**Background**
Makers of ventilator blowers, small spindles and powered hand tools buy their motors ready to fit. They need a slotless brushless DC motor that drives the load directly, without gearing. It has to run smoothly at low speed and still reach the speeds of a small blower. It goes into equipment that already has its mounts and drivers.

**Goals**
- 24 V supply, about 66,000 rpm unloaded.
- 35 mNm continuous torque, and 160 W continuous at 60,000 rpm.
- 100 mNm for 3 s from full working temperature.
- Balance to ISO 21940 G2.5 at 73,000 rpm, where the customers' drivers cap the speed.

**Constraints**
- Mount: a 10 H7 pilot hole, chamfered 0.3 mm, in a plate at least 2 mm thick, and three M2 screws on a 17 mm circle, entering 2.5 mm. The plate is aluminium, 100 x 100 x 3 mm, in still air at 25 °C.
- The body sits in existing 22 mm clamps, with 70 mm of room behind the mounting face.
- Customers' wheels and couplings fit a 3 mm shaft that stands 10 mm out of the mounting face.
- Shaft loads: 34 N along the axis, and 16 N across it, 5 mm from the mounting face.
- At most 160 g, with 300 mm leads out of the rear. Any lead withstands a 20 N pull.
- The driver commutates in six steps from three position signals 120° apart, supplies the sensors with 3.5 to 24 V, limits current and speed, and reads a 10 kohm thermistor.
- Starts at -20 °C. Clean, dry air.
- 20,000 a year.

The maker is a small-motor firm with its own machining, grinding, winding and assembly. It has the trade's usual suppliers of castings, pressings, mouldings, sintered parts, magnets, bearings, electronics, heat treatment and plating.

---

**Torque inside 22 mm**

The clamp fixes the diameter, so I divide the radius first and let torque set the length. The tube has a 0.5 mm wall and a 21 mm bore. Inside it come the iron ring, the coil, an air gap and the magnet.

I compare two and four magnet poles. Four would halve the flux in the iron ring and let it be thinner. But the field would turn over at 2,430 Hz at 73,000 rpm instead of 1,217 Hz, and a four-pole field fades faster across the 3 mm from magnet to iron. I take two poles. The magnet is a neodymium cylinder, 10 mm across and 36 mm long. I estimate 0.57 T at the coil's mean radius of 6.75 mm. The iron is 2.45 mm thick, so it carries 0.57 x 6.75 / 2.45 = 1.6 T, which electrical steel bears.

The coil has 48 straight conductors in two layers, eight to each 60° sector. Two phases conduct at a time, which is 32 conductors. Torque per ampere is 32 x 0.57 T x 36 mm x 6.75 mm x 0.79 (for their spread and the six steps) = 3.5 mNm/A cold. I expect 3.1 at 125 °C. Each phase is 1 m of wire with 0.80 mm² of copper, so there are 0.042 ohm between phases cold and 0.058 hot.

The rated 35 mNm then take 35 / 3.1 = 11.3 A and lose 11.3² x 0.058 = 7.4 W. From winding to air through the customer's plate I estimate 9 K/W, so 11 W bring the winding to about 125 °C. I stop there because a peak comes on top. 32 A lose 60 W, and in 3 s of turning that heats 21.6 g of copper by about 22 K, just under the 150 °C of the position sensors.

Could it be shorter? A 24 mm magnet and stack would need 17 A and lose about 13 W at rated torque, which is too hot. Filling the 70 mm of room with 9.5 mm more stack would add about 22 g, break the mass limit and leave the leads no room to turn. So the stack is 35.6 mm and the body 60 mm.

The conductors lie in the moving field, with no teeth to shield them. I use self-bonding litz of 40 strands of 0.16 mm, because solid wire would lose far more to eddy currents. The iron is 178 sheets of 0.2 mm. Sheet of 0.35 mm would triple the eddy loss, as it goes with thickness squared. That makes 3.6 million sheets a year, so they are stamped, from strip that comes with bonding varnish.

**Getting the rotor into the coil**

The turns have to cross at both ends. If both heads fold outward, the coil can't enter the 16 mm bore of the stack. If both fold inward, the rotor can't enter the coil. So the front head folds inward, to a bore of 5.96 mm round the rotor's slim hub, and the rear one flares to 19 mm. Coil and rotor both enter from the rear. The coil bore is 11 mm and the rotor 10.4 mm, which leaves 0.3 mm of air. Each phase is one unbroken wire, wound on a mandrel, pressed in a split die and heat-bonded. This needs a dedicated winder and die, and I accept that.

**A 3 mm shaft at 73,000 rpm**

The magnet's own stress at top speed is 7,500 kg/m³ x (7,645 rad/s x 5 mm)² x 0.83 = 9 MPa, which it bears alone. A thin titanium sleeve bonded over it only keeps chips in.

Both bearings are bought, 3 x 8 x 4 mm, with ceramic balls and rated for 90,000 rpm. The front one could be a larger size behind the mounting wall. Its centre would then lie about 11 mm from the side load instead of 5.8 mm, and the body would grow. An 8 mm bearing fits inside the 10 mm pilot with 1 mm of wall, so it starts there. The shaft sees 16 N x 5.8 mm = 93 Nmm, or 37 MPa at the glue groove under that bearing.

A push on the shaft passes through the bonded inner ring and the balls into a shoulder behind the outer ring. An outward pull and the preload rest on the outer ring's bond: 39.5 N over 90 mm² is 0.4 MPa. A lip in front would carry them better, but the bearing has to go in after the rotor, from the front, because a guide holds the shaft through the empty seat while the magnet is drawn toward the iron.

The rear bearing slides. A wave washer behind it gives 5.5 N, and two shims picked from 0.1 to 0.3 mm set its height. A greased O-ring round the bearing damps it and keeps the ring from creeping.

G2.5 allows about 0.005 g mm a plane. A magnet bonded 0.01 mm off centre asks for 19.3 g x 0.01 / 2 = 0.1 g mm. A brass disc at each end of the magnet can give up 0.24 g mm by a milled flat.

**Knowing the angle**

The rear coil head keeps the board too far from the main magnet, so the rotor carries a second, plastic-bonded ring magnet, 1.6 mm in front of the board. Three Hall latches stand 120° apart on the board. The star point is closed in the board's heavy inner layers, so only six coil ends need stripping. A thermistor lies against the coil head.

Angle passes from piece to piece by keys. Lugs on the two moulded stack insulators locate the front flange, the coil and the board carrier, and the carrier's own key locates board and rear flange. The sensor magnet is turned to its timing in a test stator before its glue cures, so what is left in each motor is mostly the play of its keys.

**Closing the back**

The front flange is turned from 304 stainless and laser-welded to a 304 tube. The rear flange is turned from aluminium. The tube's 0.5 mm wall can neither hold a thread nor sink a screw's head, so the flange is pressed and bonded. Only the unbroken 1.2 mm at the spigot's root are pressed, and the rest centres and is bonded, so the bearing seat stays round.

Ten leads leave through two silicone grommets. Resin cast over the board's back grips 3.8 mm of each. On a 0.9 mm lead, 20 N is 1.9 MPa, and the pull passes through the grommets into the flange. Each phase lead has about 0.010 ohm and carries 11.3 A for two thirds of the time, which loses 0.9 W, so they shouldn't be bundled tightly.

Assembly runs: flange and tube; coil into stack, then potted; stator into housing; board on its carrier, soldered and cast in; balanced rotor from the rear; front bearing; rear flange. The motor can't be opened again. It is replaced whole.

**Check against the brief**

- **Speed:** 24 V / 3.5 mNm/A gives about 65,500 rpm cold, and more as the magnet warms. That is "about 66,000" on the estimated field, and isn't shown until the field is measured. Fully hot it could touch 74,000 rpm, so the driver's cap is needed. At low speed no teeth cog, but the six steps let the torque dip by 1 - cos 30° = 13%, so smoothness is to be tested under load.
- **35 mNm continuous:** met at low and middle speeds. Missed at 60,000 rpm, where 7.4 W of copper loss and an estimated 4.7 W of iron, eddy and friction loss pass the 11 W. The brief's 160 W ask for only 160 / 6,283 rad/s = 25.5 mNm at that speed. Does any of your equipment need the full 35 mNm there?
- **160 W at 60,000 rpm:** met by estimate. The design holds 180 W for about 10 W lost. The 9 K/W is to be tested.
- **100 mNm for 3 s:** to be tested. By calculation the winding ends only about 3 K below the latches' limit. With the shaft held still, two phases take all the heat and gain 22 x 3/2 = 33 K, which passes it. What reaches the latches in 3 s must be worked out before release; if it's too much, they have to move away from the coil head.
- **Balance:** to be tested on every rotor; the discs have the capacity. The speed of the first whirl is to be tested too.
- **Shaft loads:** met in shaft and bonds. Even tripled at the groove's corners, 37 MPa makes 111, against some 250 MPa of fatigue strength. The weakest bond, the front inner ring's, holds an estimated 100 N. An inward push well above the 5.5 N preload also shifts the shaft through the front bearing's axial play. Bearing life is to be tested.
- **Size and mass:** met, at 22 mm, 60.5 mm behind the mounting face with the grommets, which leaves 9.5 mm for the leads to turn, and about 140 g with 300 mm leads. The leads turn square to the body, in bends of 6.4 to 7.6 mm radius, and reach about 69 mm. A turn of only 65° at up to 12 mm would take them out to about 76 mm.
- **Mount and shaft:** met. The pilot is 10 h6 and 1.5 mm high, and the shaft 3 g5 and 10 mm out. The M2 threads are 3 mm deep, and the 0.2 mm radius at the pilot's foot clears the hole's chamfer.
- **Driver signals, sensor supply and thermistor:** met, with three latches 120° apart, a sensor rail for 3.5 to 24 V and a 10 kohm bead.
- **Lead pull:** met by calculation. The resin holds a signal lead to an estimated 30 N. The signal leads are AWG 28, with about 0.08 mm² of metal. In plain copper they would part at 0.08 x 220 MPa = 18 N, so their strands are of high-strength copper alloy, which holds about 0.08 x 400 MPa = 32 N. Before release all the leads must pass a 20 N pull test.
- **Start at -20 °C:** the aluminium seat closes 0.0035 mm on the bearing and the press an estimated 0.005 mm, against 0.010 mm of play. That leaves only 0.0015 mm, so the start is to be tested, with the grease drag.
- **20,000 a year:** not shown yet. Stamping the sheets, moulding the plastic and rubber parts and turning most of the other metal ones suit it, but the cycle times of winder, die and balancing must be worked out.

Two limits remain. Without a metal mount the motor holds only some 30 mNm, at low speed. And only shields and grommets close it, so it can't be washed or steam-sterilised.

design.py (build123d, millimetres) builds the pieces and their assembly, and ends with product, the parts list, where each made piece names the folder of its shop programs. Its other words: bodies: what moves as one, the first standing still; joins: how the copies of a body hold; joints: a tree, each at 0 in the pose drawn; flexible: thin and springy; cables: drawn only; order: each copy with the way it comes from, and how far; show: about six seconds of the product at work; stands: false if it is held, hung or bolted down; mounted: what a wall, door or bench holds; in_place: wound, tied or threaded where it sits; yearly: how many are made in a year; spec: the ratings, loads, sizes and flows of such a product; drives: what moves each axis.

FILE: design.py
"""Slotless two-pole brushless DC motor, 22 x 60 mm, with Hall sensors and thermistor.

Pieces are built along z, which runs from the mounting face to the rear.
"""
import math

from build123d import *


# Outside
BODY_D = 22
BODY_L = 60
EDGE = 0.15  # broken edges
PILOT_D = 10  # pilot 10 h6
PILOT_H = 1.5
PILOT_CHAMFER = 0.25
ROOT = 0.2  # radius at the foot of the pilot
MOUNT_PCD = 17  # 3 x M2 on a circle of 17
MOUNT_COUNT = 3
MOUNT_THREAD = 2
MOUNT_PITCH = 0.4
MOUNT_SINK = 2.2
MOUNT_DEPTH = 3
MOUNT_DRILL_DEPTH = MOUNT_DEPTH + 1.5 * MOUNT_PITCH
SHAFT_D = 3  # shaft 3 g5, a few microns under, so that the inner rings slide on
SHAFT_OUT = 10
SHAFT_CHAMFER = 0.25
REAR_RIM = 1.5

# Fits: each play is the least, as holes are toleranced plus and shafts minus
BOND = 0.02  # play of a bonded seat
WIDE_BOND = 0.04  # the same in the magnets' bores and round the liner
STACK_BOND = 0.1  # the same round the stamped stack
SLIDE = 0.01  # play of the rear bearing's outer ring
LEAD_IN = 0.3

# Housing
TUBE_BORE = 21
TUBE_LEAD_IN = 0.15
FRONT_RIM = 0.35  # the welded seam lies flush behind the front edge
FRONT_WALL = 4
SKIRT_D = TUBE_BORE - BOND
SKIRT_BORE = 18  # the skirt centres the tube and is the stator's stop
SHOULDER_BORE = 7
TUBE_L = BODY_L - FRONT_RIM - REAR_RIM

# Ball bearings 693 ZZ
BEARING_D = 8
BEARING_W = 4
BEARING_SUNK = 0.3
BEARING_EDGE = 0.15
INNER_RING_D = 4.2
OUTER_RING_BORE = 7.3
SHIELD_D = 6.5
SHIELD_BORE = 4.45
SHIELD_SUNK = 0.1
SHIELD_GROOVE = 0.3
FRONT_SEAT_D = BEARING_D + BOND
FRONT_BEARING_Z = BEARING_SUNK - PILOT_H
FRONT_SHOULDER_Z = FRONT_BEARING_Z + BEARING_W
REAR_BEARING_Z = 53.9

# Stack
STACK_Z = 10.4
STACK_D = TUBE_BORE - STACK_BOND
STACK_BORE = 16
LAMINATION_T = 0.2  # thin strip, for the 1100 Hz of full speed
LAMINATIONS = 178  # a sheet more or less brings the stack within 0.1 of its length
STACK_L = LAMINATIONS * LAMINATION_T
INSULATOR_T = 0.8
INSULATOR_D = 20.8
INSULATOR_BORE = 16.1
SKIRT_END = STACK_Z - INSULATOR_T
STATOR_END = STACK_Z + STACK_L + INSULATOR_T
LINER_D = STACK_BORE - WIDE_BOND
LINER_BORE = 15.8
LINER_OUT = 2  # past the front of the stack
COIL_BORE = 11

# Keys: the insulators' lugs clock front flange, winding and carrier; the carrier's key clocks board and rear flange
KEY_ANGLE = 45
KEY_W = 2.2
KEY_H = 3.8  # it enters the rear flange before the press land grips
KEY_ROOT = 0.2
KEYWAY_W = 2.5
KEYWAY_R = 9.3  # floor of the board's notch
KEYWAY_THROUGH = 8  # a notch from this radius cuts right through skirt, carrier or spigot
KEYWAY_CORNER = 0.5
LUG_R = 9.1  # inner face
LUG_H = 2  # it enters the carrier before the tails enter the board
LUG_PLAY = 0.15  # over its top and behind it
NOTCH_DEPTH = LUG_H + LUG_PLAY

# Rotor
MAGNET_D = 10
MAGNET_BORE = SHAFT_D + WIDE_BOND
MAGNET_L = 36
MAGNET_EDGE = 0.2
SLEEVE_D = 10.4  # leaves 0.3 of air to the coil
SLEEVE_BORE = MAGNET_D + BOND  # the magnet bears its own 9 MPa at 73,000 rpm; the sleeve keeps chips in
SLEEVE_LEAD_IN = 0.05
RING_D = 10.2
RING_T = 1.2
RING_BORE = SHAFT_D + BOND
COLLAR_D = 6.5
COLLAR_L = 1
# The sensor magnet is plastic-bonded: it grows with its brass hub, and bears 50 MPa where top speed asks 7.
# With the rotor magnet's end field it gives the latches 40 mT. It ends 2.9 before the rear flange, whose eddy loss is 0.2 W at full speed.
SENSOR_MAGNET_D = 10
SENSOR_MAGNET_BORE = 5
SENSOR_MAGNET_L = 3
HUB_D = SENSOR_MAGNET_BORE - WIDE_BOND
HUB_NOSE = 0.4  # the nose touches only the bearing's inner ring
FRONT_RING_L = STACK_Z - FRONT_SHOULDER_Z
REAR_RING_Z = STACK_Z + MAGNET_L
REAR_RING_L = REAR_BEARING_Z - REAR_RING_Z
SHAFT_L = 68
CENTRE_D = 1.6  # centre hole in the rear end
CENTRE_ANGLE = 60
CENTRE_DEPTH = CENTRE_D / 2 / math.tan(math.radians(CENTRE_ANGLE / 2))
GLUE_GROOVE_D = 2.94  # under each inner ring, which rides on the lands beside it
GLUE_GROOVE_W = 2.4
GLUE_GROOVES = [SHAFT_OUT + z + BEARING_W / 2 for z in (FRONT_BEARING_Z, REAR_BEARING_Z)]

# Balance: each rotor is balanced in two planes, by a flat at the heavy side of each ring's disc. The rotor as drawn is true, and needs none.
BALANCE_GRADE = 2.5  # ISO 21940 at top speed: 0.005 g mm a plane, or 0.3 N on a bearing
BALANCE_DEPTH = 1.5  # the deepest flat takes 0.24 g mm; a magnet bonded 0.01 off centre asks 0.1 a plane
BALANCE_LAND = 0.3  # left whole beside the magnet

# Winding: 48 straight conductors in six sectors; a phase is two opposed coils of four turns, and the phases meet in a star.
# Each phase is one unbroken wire, wound round the posts of a mandrel. The posts are pulled out; a split die presses the straight
# runs to size and folds the heads, the front one inward and the rear one outward; current heats the wire to 190 C and bonds it into one tube.
# The star is closed in the board, so the wire is stripped only at its six tails.
# A conductor has 0.80 mm2 of copper and 1.2 mm2 over its coats; the strands fill three quarters of the pressed runs and heads.
# Cold: 0.57 T on 36 mm at a radius of 6.75 gives 3.5 mNm/A and 66,000 rpm at 24 V; there are 0.042 ohm between phases.
# At 125 C: 3.1 mNm/A and 0.058 ohm, so the rated 35 mNm take 11.3 A and lose 7.5 W.
# The ratings hold with the front flange screwed to a metal mount (aluminium, 100 x 100 x 3): 9 K/W from winding to air, or 11 W at 125 C.
# 180 W at 60,000 rpm lose 10 W: copper 5.3, iron 2.9, other eddy currents 0.8, friction 1. Idling at 24 V takes 7 W.
# Unmounted, in still air (18 K/W), it holds 30 mNm at low speed, and the thermistor limits fast running.
STRANDS = 40  # a solid wire would lose 40 times as much to eddy currents
STRAND_D = 0.16  # bare; 0.195 over enamel and bond coat
PHASE_WIRE_M = 1
CONDUCTORS = 24  # in each layer
LAYERS = [(6.19, 1.18, 1.45), (7.34, 0.98, 1.78)]  # a pressed conductor's radius, depth and width
CONDUCTOR_CORNER = 0.3
WINDING_D = LINER_BORE - WIDE_BOND
HEAD_GAP = 0.5  # round the inner head, to flange, hub and disc
INNER_HEAD_Z = FRONT_WALL + HEAD_GAP
INNER_HEAD_END = STACK_Z - RING_T - HEAD_GAP
INNER_HEAD_BORE = HUB_D + 2 * HEAD_GAP
OUTER_HEAD_D = 19
OUTER_HEAD_L = 4.9
OUTER_HEAD_END = STATOR_END + OUTER_HEAD_L
HEAD_CORNER = 0.6
PHASE_ANGLES = {"U": 120, "V": 240, "W": 0}  # where each phase starts; its star end lies opposite
TAIL_R = 7.15
TAIL_D = 1.15  # stripped, twisted and tinned to a point
TAIL_OUT = 0.5  # coil ends and thermistor legs past the board

# Board, carrier and thermistor
BOARD_GAP = 1.5  # leaves 0.4 from the latches to the head, and 0.3 from the board to the rear spigot
BOARD_Z = OUTER_HEAD_END + BOARD_GAP
BOARD_T = 1
BOARD_D = 20.8
BOARD_BORE = 10.8  # lets the rotor pass
TAIL_HOLE = 1.4
POWER_HOLE = 1.1
SIGNAL_HOLE = 0.6
HALL_ANGLES = (150, 270, 30)
HALL_R = 7.45
TAIL_Z = BOARD_Z + BOARD_T + TAIL_OUT
CARRIER_L = BOARD_Z - STATOR_END
CARRIER_D = 20.8
CARRIER_WALL = 0.75
DRAFT = 0.5
CARRIER_TOP_D = CARRIER_D - 2 * CARRIER_L * math.tan(math.radians(DRAFT))
THERMISTOR_ANGLE = 330
THERMISTOR_R = 7
THERMISTOR_D = 1.2
THERMISTOR_L = 2
THERMISTOR_LEG = 0.3
THERMISTOR_PITCH = 1.3
THERMISTOR_Z = OUTER_HEAD_END + THERMISTOR_D / 2  # against the outer head

# Rear flange and preload
SPIGOT_L = 4
SPIGOT_D = TUBE_BORE - BOND  # its leading land, which centres it and is bonded
PRESS = 0.03  # interference of its land at the root: H7/s6, 0.014 to 0.048; heat tightens it, and -40 C takes off only 0.008
PRESS_D = TUBE_BORE + PRESS
KEY_END_PLAY = 0.3  # over the tip of the carrier's key
SPIGOT_NOTCH_DEPTH = BOARD_Z + KEY_H + KEY_END_PLAY - (BODY_L - REAR_RIM - SPIGOT_L)
PRESS_L = SPIGOT_L - SPIGOT_NOTCH_DEPTH  # only the unbroken ring below the notch is pressed, so the bearing seat stays round
PRESS_RAMP = 0.2
SPIGOT_BORE = 19.4
SPIGOT_END = REAR_RIM + SPIGOT_L
BOSS_D = 10.2  # the boss ends level with the spigot, so the tube centres the flange before the bearing enters
SHIM_T = 0.2  # each is picked from 0.1 to 0.3 to set the wave washer's height
SHIM_D = 7.9
SHIM_BORE = 6.1
WAVE_T = 0.1
WAVE_HIGH = 0.6  # working height, where it gives 5.5 N
WAVE_FREE = 0.85
WAVES = 3
REAR_SEAT_D = BEARING_D + SLIDE
REAR_SEAT_FLOOR = BODY_L - REAR_BEARING_Z - BEARING_W - 2 * SHIM_T - WAVE_HIGH
DAMPER_Z = REAR_BEARING_Z + BEARING_W / 2
DAMPER_CORD = 0.6
DAMPER_GROOVE_D = 9.08  # squeezes the cord by a tenth; greased, it drags 0.7 N against the washer's 5.5
DAMPER_GROOVE_W = 0.9

# Lead exits
EXIT_R = 7.4
EXIT_L = 7.2
EXIT_W = 3.2
PHASE_EXIT_ANGLE = 210
SIGNAL_EXIT_ANGLE = 90
GROMMET_LIP = 0.4
GROMMET_SQUEEZE = 0.1  # a side, in the exit and on each lead
GROMMET_HEAD = 0.5
GROMMET_FLANGE = 0.6
GROMMET_MOUTH = 0.2  # lead-in of each hole
PHASE_LEAD_D = 1.4  # AWG 20 in PTFE, etched to take resin
SIGNAL_LEAD_D = 0.9  # AWG 28 in the same, its strands of high-strength copper alloy: plain copper would part at 18 N
LEAD_POTTING_D = 19
LEAD_POTTING_BORE = 11.2
LEAD_POTTING_L = BODY_L - REAR_RIM - GROMMET_FLANGE + GROMMET_SQUEEZE - BOARD_Z - BOARD_T
LEAD_TURN = 90  # square to the body, so the leads stay within the 70 of room
LEAD_RUN = 9  # the leads, 300 long as sold, end this far past their bend
# Each lead's colour and its place in the exit: (outward, across)
PHASE_LEADS = {"U": ("grey", 0, -1.9), "W": ("blue", 0, 0), "V": ("violet", 0, 1.9)}
SIGNAL_LEADS = {"NTC1": ("black", 0.6, -2.1), "NTC2": ("white", 0.6, -0.7), "H2": ("red", 0.6, 0.7), "H1": ("orange", 0.6, 2.1),
                "H3": ("brown", -0.6, -1.4), "VDD": ("green", -0.6, 0), "GND": ("yellow", -0.6, 1.4)}

UP = (Align.CENTER, Align.CENTER, Align.MIN)


def polar(radius, angle, z=0):
    return Vector(radius, 0, z).rotate(Axis.Z, angle)


def exit_point(angle, outward, across, z=0):
    """A lead's place in the exit at that angle."""
    return Vector(EXIT_R + outward, across, z).rotate(Axis.Z, angle)


def section(points):
    """A half section (radius, z), to be revolved about z."""
    with BuildSketch(Plane.XZ) as half:
        Polygon(*points, align=None)
    return half.sketch


def ring(outside, bore, length):
    with BuildPart() as part:
        with BuildSketch():
            Circle(outside / 2)
            Circle(bore / 2, mode=Mode.SUBTRACT)
        extrude(amount=length)
    return part.part


def rims(part, diameter, *heights):
    """The round edges of that diameter at those heights."""
    return [edge for edge in part.edges().filter_by(GeomType.CIRCLE)
            if abs(2 * edge.radius - diameter) < 1e-4 and any(abs(edge.arc_center.Z - z) < 1e-4 for z in heights)]


def keyway(angle, floor=KEYWAY_THROUGH):
    """The outline of a key's notch at that angle, open outward from the radius floor."""
    with BuildSketch() as notch:
        with Locations(Rot(0, 0, angle) * Pos(floor, 0)):
            RectangleRounded(2 * KEYWAY_W, KEYWAY_W, KEYWAY_CORNER, align=(Align.MIN, Align.CENTER))
    return notch.sketch


def make_front_flange():
    with BuildPart() as flange:
        revolve(section([
            (FRONT_SEAT_D / 2, -PILOT_H), (PILOT_D / 2, -PILOT_H), (PILOT_D / 2, 0), (BODY_D / 2, 0), (BODY_D / 2, FRONT_RIM),
            (SKIRT_D / 2, FRONT_RIM), (SKIRT_D / 2, SKIRT_END), (SKIRT_BORE / 2, SKIRT_END), (SKIRT_BORE / 2, FRONT_WALL),
            (SHOULDER_BORE / 2, FRONT_WALL), (SHOULDER_BORE / 2, FRONT_SHOULDER_Z), (FRONT_SEAT_D / 2, FRONT_SHOULDER_Z)]), Axis.Z)
        chamfer(rims(flange, PILOT_D, -PILOT_H), PILOT_CHAMFER)
        fillet(rims(flange, PILOT_D, 0), ROOT)
        chamfer(rims(flange, BODY_D, 0) + rims(flange, FRONT_SEAT_D, -PILOT_H), EDGE)
        chamfer(rims(flange, SKIRT_D, SKIRT_END), LEAD_IN)
        with BuildSketch(Plane.XY.offset(SKIRT_END)):  # notch for the front insulator's lug
            add(keyway(KEY_ANGLE))
        extrude(amount=-NOTCH_DEPTH, mode=Mode.SUBTRACT)
        with Locations(Plane.XY.rotated((180, 0, 0))), PolarLocations(MOUNT_PCD / 2, MOUNT_COUNT):
            CounterSinkHole(MOUNT_THREAD / 2, MOUNT_SINK / 2, MOUNT_DEPTH, 90)
            Hole((MOUNT_THREAD - MOUNT_PITCH) / 2, MOUNT_DRILL_DEPTH)
    return flange.part


def make_housing_tube():
    with BuildPart() as tube:
        add(ring(BODY_D, TUBE_BORE, TUBE_L))
        chamfer(rims(tube, TUBE_BORE, 0, TUBE_L), TUBE_LEAD_IN)
    return tube.part


def make_rear_flange():
    """z = 0 is the motor's rear face; the bearing boss points to +z, into the motor."""
    press_end = REAR_RIM + PRESS_L
    with BuildPart() as flange:
        revolve(section([
            (0, 0), (BODY_D / 2, 0), (BODY_D / 2, REAR_RIM), (PRESS_D / 2, REAR_RIM), (PRESS_D / 2, press_end),
            (SPIGOT_D / 2, press_end + PRESS_RAMP), (SPIGOT_D / 2, SPIGOT_END), (SPIGOT_BORE / 2, SPIGOT_END), (SPIGOT_BORE / 2, REAR_RIM),
            (BOSS_D / 2, REAR_RIM), (BOSS_D / 2, SPIGOT_END), (REAR_SEAT_D / 2, SPIGOT_END), (REAR_SEAT_D / 2, REAR_SEAT_FLOOR), (0, REAR_SEAT_FLOOR)]), Axis.Z)
        chamfer(rims(flange, BODY_D, 0) + rims(flange, SPIGOT_D, SPIGOT_END) + rims(flange, REAR_SEAT_D, SPIGOT_END), LEAD_IN)
        with Locations((0, 0, BODY_L - DAMPER_Z)):  # groove of the damping ring
            Cylinder(DAMPER_GROOVE_D / 2, DAMPER_GROOVE_W, mode=Mode.SUBTRACT)
        with BuildSketch():  # lead exits
            with Locations(*[Rot(0, 0, -angle) * Pos(EXIT_R, 0) for angle in (PHASE_EXIT_ANGLE, SIGNAL_EXIT_ANGLE)]):
                SlotOverall(EXIT_L, EXIT_W, rotation=90)
        extrude(amount=REAR_RIM, mode=Mode.SUBTRACT)
        with BuildSketch(Plane.XY.offset(SPIGOT_END)):  # notch for the carrier's key
            add(keyway(-KEY_ANGLE))
        extrude(amount=-SPIGOT_NOTCH_DEPTH, mode=Mode.SUBTRACT)
    return flange.part


def make_lamination():
    return ring(STACK_D, STACK_BORE, LAMINATION_T)


def make_end_insulator():
    """z = 0 lies on the stack; the lug stands at +x."""
    with BuildPart() as insulator:
        add(ring(INSULATOR_D, INSULATOR_BORE, INSULATOR_T))
        with BuildSketch(Plane.XY.offset(INSULATOR_T)):
            Circle(INSULATOR_D / 2)
            with Locations((LUG_R, 0)):
                Rectangle(KEY_W, KEY_W, align=(Align.MIN, Align.CENTER), mode=Mode.INTERSECT)
        extrude(amount=LUG_H)
        chamfer(insulator.edges().group_by(Axis.Z)[-1].filter_by(Axis.X), LEAD_IN)
    return insulator.part


def make_liner():
    return ring(LINER_D, LINER_BORE, LINER_OUT + STACK_L + INSULATOR_T)


def conductors(play=0):
    """The section of the straight runs: two layers, with eight conductors to a sector."""
    with BuildSketch() as runs:
        for radius, depth, width in LAYERS:
            with PolarLocations(radius, CONDUCTORS, start_angle=180 / CONDUCTORS):
                RectangleRounded(depth + play, width + play, CONDUCTOR_CORNER + play / 2)
    return runs.sketch


def make_winding():
    """The three phases as they leave the die; z = 0 is the motor's mounting face."""
    with BuildPart() as winding:
        with Locations((0, 0, INNER_HEAD_Z)):  # the turns that cross in each pressed head are drawn as one ring
            add(ring(WINDING_D, INNER_HEAD_BORE, INNER_HEAD_END - INNER_HEAD_Z))
        with Locations((0, 0, STATOR_END)):
            add(ring(OUTER_HEAD_D, COIL_BORE, OUTER_HEAD_L))
        fillet(rims(winding, WINDING_D, INNER_HEAD_Z) + rims(winding, INNER_HEAD_BORE, INNER_HEAD_Z, INNER_HEAD_END)
               + rims(winding, OUTER_HEAD_D, STATOR_END, OUTER_HEAD_END) + rims(winding, COIL_BORE, OUTER_HEAD_END), HEAD_CORNER)
        with BuildSketch(Plane.XY.offset(STATOR_END)):  # the die presses a dent for the rear insulator's lug
            add(keyway(KEY_ANGLE, LUG_R - LUG_PLAY))
        extrude(amount=NOTCH_DEPTH, mode=Mode.SUBTRACT)
        with BuildSketch(Plane.XY.offset(OUTER_HEAD_END)):  # both ends of each phase
            with PolarLocations(TAIL_R, 2 * len(PHASE_ANGLES)):
                Circle(TAIL_D / 2)
        extrude(amount=TAIL_Z - OUTER_HEAD_END)
        chamfer(rims(winding, TAIL_D, TAIL_Z), LEAD_IN)
        with BuildSketch(Plane.XY.offset(INNER_HEAD_END)):  # straight runs
            add(conductors())
        extrude(amount=STATOR_END - INNER_HEAD_END)
    return winding.part


def make_potting():
    """The resin, cured on a mandrel."""
    with BuildPart() as resin:  # it soaks the strands and the heads too, but is drawn only round the straight runs
        with BuildSketch():
            Circle((LINER_BORE - BOND) / 2)
            Circle(COIL_BORE / 2, mode=Mode.SUBTRACT)
            add(conductors(BOND), mode=Mode.SUBTRACT)
        extrude(amount=STATOR_END - INNER_HEAD_END)
    return resin.part


def make_board_carrier():
    """Insulates the outer head from the housing and spaces the board; its notch and its key both lie at +x."""
    foot, top = CARRIER_D / 2, CARRIER_TOP_D / 2
    with BuildPart() as carrier:
        revolve(section([(foot - CARRIER_WALL, 0), (foot, 0), (top, CARRIER_L), (top, CARRIER_L + KEY_H),
                         (top - CARRIER_WALL, CARRIER_L + KEY_H), (top - CARRIER_WALL, CARRIER_L)]), Axis.Z)
        with BuildSketch(Plane.YZ) as beside_key:
            with Locations((KEY_W / 2, CARRIER_L)):
                Rectangle(BODY_D, 2 * KEY_H, align=Align.MIN)
            fillet(beside_key.vertices().sort_by_distance((0, 0, 0))[0], KEY_ROOT)
            mirror(about=Plane.YZ)
        extrude(amount=BODY_D, both=True, mode=Mode.SUBTRACT)
        with Locations((0, 0, CARRIER_L)):
            Box(BODY_D, BODY_D, KEY_H, align=(Align.MAX, Align.CENTER, Align.MIN), mode=Mode.SUBTRACT)
        chamfer(carrier.edges().group_by(Axis.Z)[-1].filter_by(GeomType.LINE), LEAD_IN)
        with BuildSketch():  # notch for the rear insulator's lug
            add(keyway(0))
        extrude(amount=NOTCH_DEPTH, mode=Mode.SUBTRACT)
    return carrier.part


def board_holes():
    """The plated holes, in the motor's frame: name -> (place, diameter)."""
    holes = {}
    for phase, angle in PHASE_ANGLES.items():
        holes["start " + phase] = (polar(TAIL_R, angle), TAIL_HOLE)
        holes["star " + phase] = (polar(TAIL_R, angle + 180), TAIL_HOLE)
        holes["lead " + phase] = (exit_point(PHASE_EXIT_ANGLE, *PHASE_LEADS[phase][1:]), POWER_HOLE)
    for name, (_, outward, across) in SIGNAL_LEADS.items():
        holes["lead " + name] = (exit_point(SIGNAL_EXIT_ANGLE, outward, across), SIGNAL_HOLE)
    for number, side in ((1, -1), (2, 1)):
        holes[f"thermistor {number}"] = (Vector(THERMISTOR_R, side * THERMISTOR_PITCH / 2).rotate(Axis.Z, THERMISTOR_ANGLE), SIGNAL_HOLE)
    return holes


def make_hall_board():
    """Its top, with the Hall latches, faces the rotor, so its y is the motor's -y."""
    with BuildPart() as board:
        with BuildSketch():
            Circle(BOARD_D / 2)
            Circle(BOARD_BORE / 2, mode=Mode.SUBTRACT)
            add(keyway(-KEY_ANGLE, KEYWAY_R), mode=Mode.SUBTRACT)
            for place, diameter in board_holes().values():
                with Locations((place.X, -place.Y)):
                    Circle(diameter / 2, mode=Mode.SUBTRACT)
        extrude(amount=BOARD_T)
    return board.part


def make_thermistor():
    with BuildPart() as thermistor:
        Cylinder(THERMISTOR_D / 2, THERMISTOR_L, rotation=(90, 0, 0))
        fillet(thermistor.edges().filter_by(GeomType.CIRCLE), THERMISTOR_D / 4)
        with GridLocations(0, THERMISTOR_PITCH, 1, 2):
            Cylinder(THERMISTOR_LEG / 2, TAIL_Z - THERMISTOR_Z, align=UP)
    return thermistor.part


def make_lead_potting():
    """Strain relief, cast on the board's back. It buries the solder joints and grips each lead's insulation (30 N on a signal lead,
    50 N on a phase lead); it bears on both grommets, so a pull on a lead goes into the rear flange."""
    with BuildPart() as resin:
        add(ring(LEAD_POTTING_D, LEAD_POTTING_BORE, LEAD_POTTING_L))
        chamfer(rims(resin, LEAD_POTTING_D, LEAD_POTTING_L) + rims(resin, LEAD_POTTING_BORE, LEAD_POTTING_L), LEAD_IN)
        for name, (place, diameter) in board_holes().items():
            with Locations(place):
                if name.startswith("lead"):
                    Hole((PHASE_LEAD_D if diameter == POWER_HOLE else SIGNAL_LEAD_D) / 2)
                else:
                    Cylinder(diameter / 2, TAIL_OUT + BOND, align=UP, mode=Mode.SUBTRACT)
    return resin.part


def grommet_hole(lead_d):
    """The room for one lead, with a mouth on the inside, from which it is threaded."""
    radius, end = lead_d / 2 - GROMMET_SQUEEZE, REAR_RIM + GROMMET_HEAD
    with BuildPart() as hole:
        revolve(section([(0, -GROMMET_FLANGE), (radius + GROMMET_MOUTH, -GROMMET_FLANGE), (radius, 2 * GROMMET_MOUTH - GROMMET_FLANGE),
                         (radius, end), (0, end)]), Axis.Z)
    return hole.part


def grommet(leads, lead_d):
    """z = 0 is the inside of the rear flange; the head snaps through to the outside. Drawn free: neck and holes are squeezed in place."""
    lip_l, lip_w = EXIT_L + 2 * GROMMET_LIP, EXIT_W + 2 * GROMMET_LIP
    with BuildPart() as part:
        with BuildSketch():
            SlotOverall(lip_l, lip_w, rotation=90)
        extrude(amount=-GROMMET_FLANGE)
        with BuildSketch():
            SlotOverall(EXIT_L + 2 * GROMMET_SQUEEZE, EXIT_W + 2 * GROMMET_SQUEEZE, rotation=90)
        extrude(amount=REAR_RIM)
        with BuildSketch(Plane.XY.offset(REAR_RIM)):
            SlotOverall(lip_l, lip_w, rotation=90)
        extrude(amount=GROMMET_HEAD)
        chamfer(part.edges().group_by(Axis.Z)[-1], LEAD_IN)
        with Locations(*[(outward, across) for _, outward, across in leads.values()]):
            add(grommet_hole(lead_d), mode=Mode.SUBTRACT)
    return part.part


def make_phase_grommet():
    return grommet(PHASE_LEADS, PHASE_LEAD_D)


def make_signal_grommet():
    return grommet(SIGNAL_LEADS, SIGNAL_LEAD_D)


def make_shaft():
    with BuildPart() as shaft:
        Cylinder(SHAFT_D / 2, SHAFT_L, align=UP)
        chamfer(rims(shaft, SHAFT_D, 0, SHAFT_L), SHAFT_CHAMFER)
        with Locations(*[(0, 0, z - GLUE_GROOVE_W / 2) for z in GLUE_GROOVES]):
            add(ring(2 * SHAFT_D, GLUE_GROOVE_D, GLUE_GROOVE_W), mode=Mode.SUBTRACT)
        revolve(section([(0, SHAFT_L), (0, SHAFT_L - CENTRE_DEPTH), (CENTRE_D / 2, SHAFT_L)]), Axis.Z, mode=Mode.SUBTRACT)
    return shaft.part


def magnet(outside, bore, length):
    with BuildPart() as part:
        add(ring(outside, bore, length))
        chamfer(part.edges().filter_by(GeomType.CIRCLE), MAGNET_EDGE)
    return part.part


def make_rotor_magnet():
    return magnet(MAGNET_D, MAGNET_BORE, MAGNET_L)


def make_sensor_magnet():
    return magnet(SENSOR_MAGNET_D, SENSOR_MAGNET_BORE, SENSOR_MAGNET_L)


def make_sleeve():
    with BuildPart() as sleeve:
        add(ring(SLEEVE_D, SLEEVE_BORE, MAGNET_L))
        chamfer(rims(sleeve, SLEEVE_BORE, 0, MAGNET_L), SLEEVE_LEAD_IN)
    return sleeve.part


def balancing_ring(length, collar):
    """z = 0 lies on the magnet. The disc is the stock for balancing; the hub spaces the bearing, and a collar the sensor magnet."""
    with BuildPart() as part:
        revolve(section([
            (RING_BORE / 2, 0), (RING_D / 2, 0), (RING_D / 2, RING_T), (HUB_D / 2, RING_T),
            (HUB_D / 2, length - HUB_NOSE), (INNER_RING_D / 2, length), (RING_BORE / 2, length)]), Axis.Z)
        if collar:
            add(ring(COLLAR_D, RING_BORE, RING_T + collar))
        chamfer(rims(part, RING_D, 0, RING_T) + rims(part, RING_BORE, 0, length), EDGE)
    return part.part


def make_front_balancing_ring():
    return balancing_ring(FRONT_RING_L, 0)


def make_rear_balancing_ring():
    return balancing_ring(REAR_RING_L, COLLAR_L)


def make_bearing_outer():
    """Outer ring with its two shields; balls and cage stay undrawn."""
    half = [(INNER_RING_D / 2 + SLIDE, 2 * SHIELD_GROOVE), (SHIELD_BORE / 2, 2 * SHIELD_GROOVE), (SHIELD_BORE / 2, SHIELD_SUNK),
            (SHIELD_D / 2, SHIELD_SUNK), (SHIELD_D / 2 + SHIELD_GROOVE - SHIELD_SUNK, SHIELD_GROOVE),
            (OUTER_RING_BORE / 2, SHIELD_GROOVE), (OUTER_RING_BORE / 2, 0), (BEARING_D / 2, 0)]
    with BuildPart() as outer:
        revolve(section(half + [(radius, BEARING_W - z) for radius, z in reversed(half)]), Axis.Z)
        fillet(rims(outer, BEARING_D, 0, BEARING_W), BEARING_EDGE)
    return outer.part


def make_bearing_inner():
    with BuildPart() as inner:
        add(ring(INNER_RING_D, SHAFT_D, BEARING_W))
        fillet(inner.edges().filter_by(GeomType.CIRCLE), BEARING_EDGE)
    return inner.part


def make_shim():
    return ring(SHIM_D, SHIM_BORE, SHIM_T)


def wave(diameter):
    rise = (WAVE_HIGH - WAVE_T) / 2
    return Edge.make_spline([polar(diameter / 2, angle, rise * (1 + math.cos(math.radians(WAVES * angle)))) for angle in range(0, 360, 10)], periodic=True)


def make_wave_washer():
    with BuildPart() as washer:
        extrude(Face.make_surface_from_curves(wave(SHIM_BORE), wave(SHIM_D)), amount=WAVE_T, dir=(0, 0, 1))
    return washer.part


def make_damping_ring():
    with BuildPart() as damper:
        Torus((BEARING_D + DAMPER_CORD) / 2, DAMPER_CORD / 2)
    return damper.part


# The motor lies on its side, its shaft toward -y.
MOTOR = Location((0, 0, BODY_D / 2), (-90, 0, 0))
FLIP = Rot(180, 0, 0)


def at(z, angle=0, radius=0):
    return MOTOR * Rot(0, 0, angle) * Pos(radius, 0, z)


def placed(point):
    return list((MOTOR * Pos(point)).position)


def lead(colour, diameter, exit_angle, outward, across, toward, radius):
    """A flying lead: from its pad straight through the grommet, then round a bend toward that side."""
    back, side, clear = Vector(0, 0, 1), polar(1, toward), BODY_L + 2 * GROMMET_HEAD
    start = exit_point(exit_angle, outward, across)
    radius -= (start - exit_point(exit_angle, 0, 0)).dot(side)
    heading = back * math.cos(math.radians(LEAD_TURN)) + side * math.sin(math.radians(LEAD_TURN))
    bent = start + back * (clear + radius * heading.dot(side)) + side * radius * (1 - heading.dot(back))
    way = [(start + back * (BOARD_Z + BOARD_T), back), (start + back * clear, back), (bent, heading), (bent + heading * LEAD_RUN, heading)]
    return {"d": diameter, "finish": colour + " plastic",
            "through": [["stator", placed(point), list(Vector(placed(direction)) - MOTOR.position)] for point, direction in way]}


if __name__ == "__main__":
    lamination, insulator, shim = make_lamination(), make_end_insulator(), make_shim()
    bearing_outer, bearing_inner = make_bearing_outer(), make_bearing_inner()
    preload_z = REAR_BEARING_Z + BEARING_W
    assembly = Compound(children=[
        at(0) * make_front_flange(),  # Front flange-1
        at(FRONT_RIM) * make_housing_tube(),  # Housing tube-1
        at(BODY_L) * FLIP * make_rear_flange(),  # Rear flange-1
        *[at(STACK_Z + k * LAMINATION_T) * lamination for k in range(LAMINATIONS)],  # Lamination
        at(STACK_Z, KEY_ANGLE) * FLIP * insulator,  # End insulator-1
        at(STACK_Z + STACK_L, KEY_ANGLE) * insulator,  # End insulator-2
        at(STACK_Z - LINER_OUT) * make_liner(),  # Liner-1
        at(0) * make_winding(),  # Winding-1
        at(INNER_HEAD_END) * make_potting(),  # Potting-1
        at(STATOR_END, KEY_ANGLE) * make_board_carrier(),  # Board carrier-1
        at(BOARD_Z + BOARD_T) * FLIP * make_hall_board(),  # Hall board-1
        at(THERMISTOR_Z, THERMISTOR_ANGLE, THERMISTOR_R) * make_thermistor(),  # Thermistor-1
        at(BOARD_Z + BOARD_T) * make_lead_potting(),  # Lead potting-1
        at(BODY_L - REAR_RIM, PHASE_EXIT_ANGLE, EXIT_R) * make_phase_grommet(),  # Phase grommet-1
        at(BODY_L - REAR_RIM, SIGNAL_EXIT_ANGLE, EXIT_R) * make_signal_grommet(),  # Signal grommet-1
        at(-SHAFT_OUT) * make_shaft(),  # Shaft-1
        at(STACK_Z) * make_rotor_magnet(),  # Rotor magnet-1
        at(STACK_Z) * make_sleeve(),  # Sleeve-1
        at(STACK_Z) * FLIP * make_front_balancing_ring(),  # Front balancing ring-1
        at(REAR_RING_Z) * make_rear_balancing_ring(),  # Rear balancing ring-1
        at(REAR_RING_Z + RING_T + COLLAR_L) * make_sensor_magnet(),  # Sensor magnet-1
        *[at(z) * bearing_outer for z in (FRONT_BEARING_Z, REAR_BEARING_Z)],  # Bearing outer ring
        *[at(z) * bearing_inner for z in (FRONT_BEARING_Z, REAR_BEARING_Z)],  # Bearing inner ring
        *[at(z) * shim for z in (preload_z, preload_z + SHIM_T + WAVE_HIGH)],  # Shim
        at(preload_z + SHIM_T) * make_wave_washer(),  # Wave washer-1
        at(DAMPER_Z) * make_damping_ring(),  # Damping ring-1
    ])

STACK = [f"Lamination-{k + 1}" for k in range(LAMINATIONS)]
BEARING = "ball bearing 693 ZZ, 3 x 8 x 4, ABEC 7, ceramic balls, 90000 rpm"
REAR, FRONT = [0, 1, 0], [0, -1, 0]

product = {
    "name": "Slotless brushless DC motor, 22 x 60 mm, 24 V",
    "yearly": 20000,
    "pieces": {
        "Front flange": {"folder": "front_flange", "material": "stainless steel 304", "finish": "satin stainless steel"},
        "Housing tube": {"folder": "housing_tube", "material": "stainless steel 304", "finish": "satin stainless steel"},
        "Rear flange": {"folder": "rear_flange", "material": "aluminium 6061-T6", "finish": "aluminium"},
        "Lamination": {"folder": "lamination", "material": "electrical steel M270-35A", "finish": "grey steel"},
        "End insulator": {"folder": "end_insulator", "material": "PPS-GF40", "finish": "black plastic"},
        "Liner": {"bought": "polyimide insulating sleeving 15.8 x 0.08", "material": "polyimide", "finish": "#c9781a plastic", "grams": 0.22},
        # The wire comes on the reel; the maker winds, presses and bonds it on a coil winder of its own.
        "Winding": {"bought": f"self-bonding litz wire {STRANDS} x {STRAND_D}, grade 1B, class H, {len(PHASE_ANGLES)} x {PHASE_WIRE_M} m",
                    "material": "enamelled copper wire", "finish": "copper", "grams": 22.5},
        "Potting": {"bought": "epoxy potting resin, heat-conducting, class H", "material": "epoxy resin", "finish": "#8a4a1c plastic", "grams": 3},
        "Lead potting": {"bought": "epoxy potting resin, toughened, class H", "material": "epoxy resin", "finish": "black plastic", "grams": 1},
        "Board carrier": {"folder": "board_carrier", "material": "PPS-GF40", "finish": "black plastic"},
        "Hall board": {"folder": "hall_board", "material": "FR4", "finish": "green plastic"},
        "Thermistor": {"bought": "NTC thermistor 10 kohm, glass bead", "material": "glass", "finish": "#203a7a plastic", "grams": 0.02},
        "Phase grommet": {"folder": "phase_grommet", "material": "silicone", "finish": "black rubber"},
        "Signal grommet": {"folder": "signal_grommet", "material": "silicone", "finish": "black rubber"},
        "Shaft": {"folder": "shaft", "material": "stainless steel 420", "finish": "polished steel"},
        "Rotor magnet": {"bought": f"ring magnet {MAGNET_D} x {MAGNET_BORE:g} x {MAGNET_L}, ground to h6 and H8 over the plating, magnetised across, neodymium N42UH, 180 C",
                         "material": "neodymium magnet", "finish": "nickel", "grams": 19.3},
        "Sleeve": {"folder": "sleeve", "material": "titanium grade 2", "finish": "titanium"},
        "Front balancing ring": {"folder": "front_balancing_ring", "material": "brass C360", "finish": "brass"},
        "Rear balancing ring": {"folder": "rear_balancing_ring", "material": "brass C360", "finish": "brass"},
        "Sensor magnet": {"bought": f"ring magnet {SENSOR_MAGNET_D} x {SENSOR_MAGNET_BORE} x {SENSOR_MAGNET_L}, magnetised across, PPS-bonded neodymium, 0.5 T, 180 C",
                          "material": "bonded neodymium magnet", "finish": "dark grey plastic", "grams": 0.9},
        "Bearing outer ring": {"bought": BEARING, "material": "bearing steel", "finish": "polished steel", "grams": 0.6},
        "Bearing inner ring": {"bought": BEARING, "material": "bearing steel", "finish": "polished steel", "grams": 0.2},
        "Shim": {"bought": f"shim ring {SHIM_BORE} x {SHIM_D} x {SHIM_T}, steel", "material": "steel strip, cold rolled", "finish": "steel", "grams": 0.031},
        "Wave washer": {"bought": f"wave spring washer for bearing 693, {SHIM_D} x {SHIM_BORE} x {WAVE_T}, free height {WAVE_FREE}, 5.5 N",
                        "material": "spring steel", "finish": "bright steel", "grams": 0.016, "flexible": True},
        "Damping ring": {"bought": "O-ring 8 x 0.6, FKM, fitted with PFPE grease", "material": "rubber FKM", "finish": "black rubber", "grams": 0.014},
    },
    "bodies": {
        "stator": ["Front flange-1"],
        "rotor": ["Shaft-1", "Rotor magnet-1", "Sleeve-1", "Front balancing ring-1", "Rear balancing ring-1", "Sensor magnet-1",
                  "Bearing inner ring-1", "Bearing inner ring-2"],
    },
    "joins": [
        ["Housing tube-1", "Front flange-1", "weld"],  # laser, all round
        ["Rear flange-1", "Housing tube-1", "press"],  # holds 80 N by itself at its loosest, against the 5.5 N of the preload
        ["Rear flange-1", "Housing tube-1", "glue"],  # retaining compound on primed faces: 220 mm2, or 650 N more when hot and aged
        ["Bearing outer ring-1", "Front flange-1", "glue"],  # 90 mm2, or 270 N when hot and aged; a push on the shaft goes into the shoulder
        *[[one, other, "glue"] for one, other in zip(["End insulator-1", *STACK], [*STACK, "End insulator-2"])],  # bonding varnish
        *[[sheet, other, "glue"] for sheet in STACK for other in ("Housing tube-1", "Liner-1")],
        ["Potting-1", "Liner-1", "glue"],
        ["Winding-1", "Potting-1", "glue"],
        *[[part, "Hall board-1", "solder"] for part in ("Winding-1", "Thermistor-1")],
        ["Thermistor-1", "Winding-1", "glue"],
        ["Board carrier-1", "End insulator-2", "glue"],
        ["Hall board-1", "Board carrier-1", "glue"],
        ["Lead potting-1", "Hall board-1", "glue"],
        ["Phase grommet-1", "Rear flange-1", "snap"],
        ["Signal grommet-1", "Rear flange-1", "snap"],
        # Toughened epoxy, cured warm in a fixture that holds the sleeve within 0.01 of the journals' axis.
        *[[part, "Shaft-1", "glue"] for part in ("Rotor magnet-1", "Front balancing ring-1", "Rear balancing ring-1")],
        ["Sleeve-1", "Rotor magnet-1", "glue"],
        # Before its glue cures, the sensor magnet is turned in a test stator until the latches switch at the zeros of the line voltages.
        ["Sensor magnet-1", "Rear balancing ring-1", "glue"],
        ["Bearing inner ring-1", "Shaft-1", "glue"],  # 35 mm2, or 100 N when hot and aged, against the rated push of 34 N
        ["Bearing inner ring-2", "Shaft-1", "glue"],
    ],
    "joints": [{"name": "spin", "type": "hinge", "on": "stator", "moves": "rotor", "at": placed((0, 0, 0)), "axis": FRONT}],
    # The torques are those of the hot, mounted motor. The speed is that at 24 V; rotor and bearings allow 73,000 rpm.
    "drives": [{"joint": "spin", "by": ["Winding-1", "Rotor magnet-1"], "rated": 0.035, "peak": 0.1, "speed": 66000 * 6, "brake": False}],
    # Motor rail: 24 V, 11.3 A (32 A for 3 s), from the outside six-step driver, which limits current and speed and stops the motor.
    #   A peak adds 22 K to the winding's 125 C at most; the latches bear 150 C, and all else that touches the winding 180 C.
    #   Phases U, V, W: grey, violet and blue leads -> board -> windings -> star point in the board.
    # Sensor rail: 3.5 to 24 V, 20 mA, from the driver, on the green (+) and yellow (ground) leads.
    #   Hall latches 1, 2, 3: orange, red and brown leads, to the driver's inputs and their pull-ups.
    #   Thermistor: black and white leads, to the driver's over-temperature input.
    "cables": [
        *[lead(colour, PHASE_LEAD_D, PHASE_EXIT_ANGLE, outward, across, toward=210, radius=7) for colour, outward, across in PHASE_LEADS.values()],
        *[lead(colour, SIGNAL_LEAD_D, SIGNAL_EXIT_ANGLE, outward, across, toward=270, radius=7) for colour, outward, across in SIGNAL_LEADS.values()],
    ],
    "order": [
        {"put": ["Front flange-1"]},
        {"put": ["Housing tube-1"], "from": REAR, "travel": 15},
        {"group": "coil", "steps": [
            {"put": ["Winding-1"], "in_place": "wound"},  # on its mandrel; then pressed, bonded, tinned and surge-tested
            {"put": ["Liner-1"], "from": FRONT, "travel": 45}]},
        {"group": "stator", "steps": [
            {"put": ["End insulator-1"]},  # on a stacking arbor, whose bar keeps both lugs in line
            *[{"put": [sheet], "from": REAR, "travel": 3} for sheet in (*STACK, "End insulator-2")],
            {"put": ["@coil"], "from": REAR, "travel": 50},
            {"put": ["Potting-1"], "in_place": "poured"}]},  # in a mould whose mandrel and caps size the bore and hold the tails
        {"put": ["@stator"], "from": REAR, "travel": 60},
        {"group": "board", "steps": [
            {"put": ["Hall board-1"]},  # with the ten leads
            {"put": ["Thermistor-1"], "from": FRONT, "travel": 5},
            {"put": ["Board carrier-1"], "from": FRONT, "travel": 8}]},
        {"put": ["@board"], "from": REAR, "travel": 15},  # the lug finds the carrier's notch, and so the tails their holes
        {"put": ["Lead potting-1"], "in_place": "poured"},  # once the tails are soldered, in a PTFE mould that is gauged from the tube's end
        {"group": "bare rotor", "steps": [
            {"put": ["Shaft-1"]},
            {"put": ["Front balancing ring-1"], "from": FRONT, "travel": 25},
            {"put": ["Rotor magnet-1"], "from": REAR, "travel": 50},
            {"put": ["Sleeve-1"], "from": REAR, "travel": 50},
            {"put": ["Rear balancing ring-1"], "from": REAR, "travel": 14},
            {"put": ["Sensor magnet-1"], "from": REAR, "travel": 12}]},
        {"group": "rotor", "steps": [
            {"put": ["@bare rotor"]},  # balanced now, on its journals: measured, milled at both discs, and measured again
            {"put": ["Bearing outer ring-2", "Bearing inner ring-2"], "from": REAR, "travel": 8}]},
        # Held between a centre at the rear and a guide collet, which reaches through the empty front seat
        # and takes the shaft's tip before the magnet meets the iron.
        {"put": ["@rotor"], "from": REAR, "travel": 72},
        # Journal and seat are wetted in view; a punch bears on both rings, while the centre backs the shaft.
        {"put": ["Bearing outer ring-1", "Bearing inner ring-1"], "from": FRONT, "travel": 14},
        {"group": "rear", "steps": [
            {"put": ["Rear flange-1"]},
            {"put": ["Phase grommet-1", "Signal grommet-1"], "from": FRONT, "travel": 8},
            *[{"put": [part], "from": FRONT, "travel": 8} for part in ("Shim-2", "Wave washer-1", "Shim-1", "Damping ring-1")]]},  # seat and ring are greased
        {"put": ["@rear"], "from": REAR, "travel": 10},  # slid down the leads, turned onto the key, and pressed home
    ],
    "show": [{"move": {"spin": 360}, "seconds": 2}, {"move": {"spin": 3600}, "seconds": 4, "steady": True}],
    "stands": False,
    "mounted": ["Front flange-1"],
    "spec": {
        "size": [BODY_D, BODY_L + SHAFT_OUT + GROMMET_HEAD, BODY_D],
        "grams": 140,
        "volts": 24,
        "mates": [["Front flange-1", f"PCD {MOUNT_PCD}"], ["Front flange-1", f"M{MOUNT_THREAD}"]],
        "loads": [{"on": "Shaft-1", "newtons": 34, "way": REAR, "at": placed((0, 0, -SHAFT_OUT))},
                  {"on": "Shaft-1", "newtons": 16, "way": [0, 0, -1], "at": placed((0, 0, -5))},
                  {"joint": "spin", "newton_metres": 0.1}],
    },
}
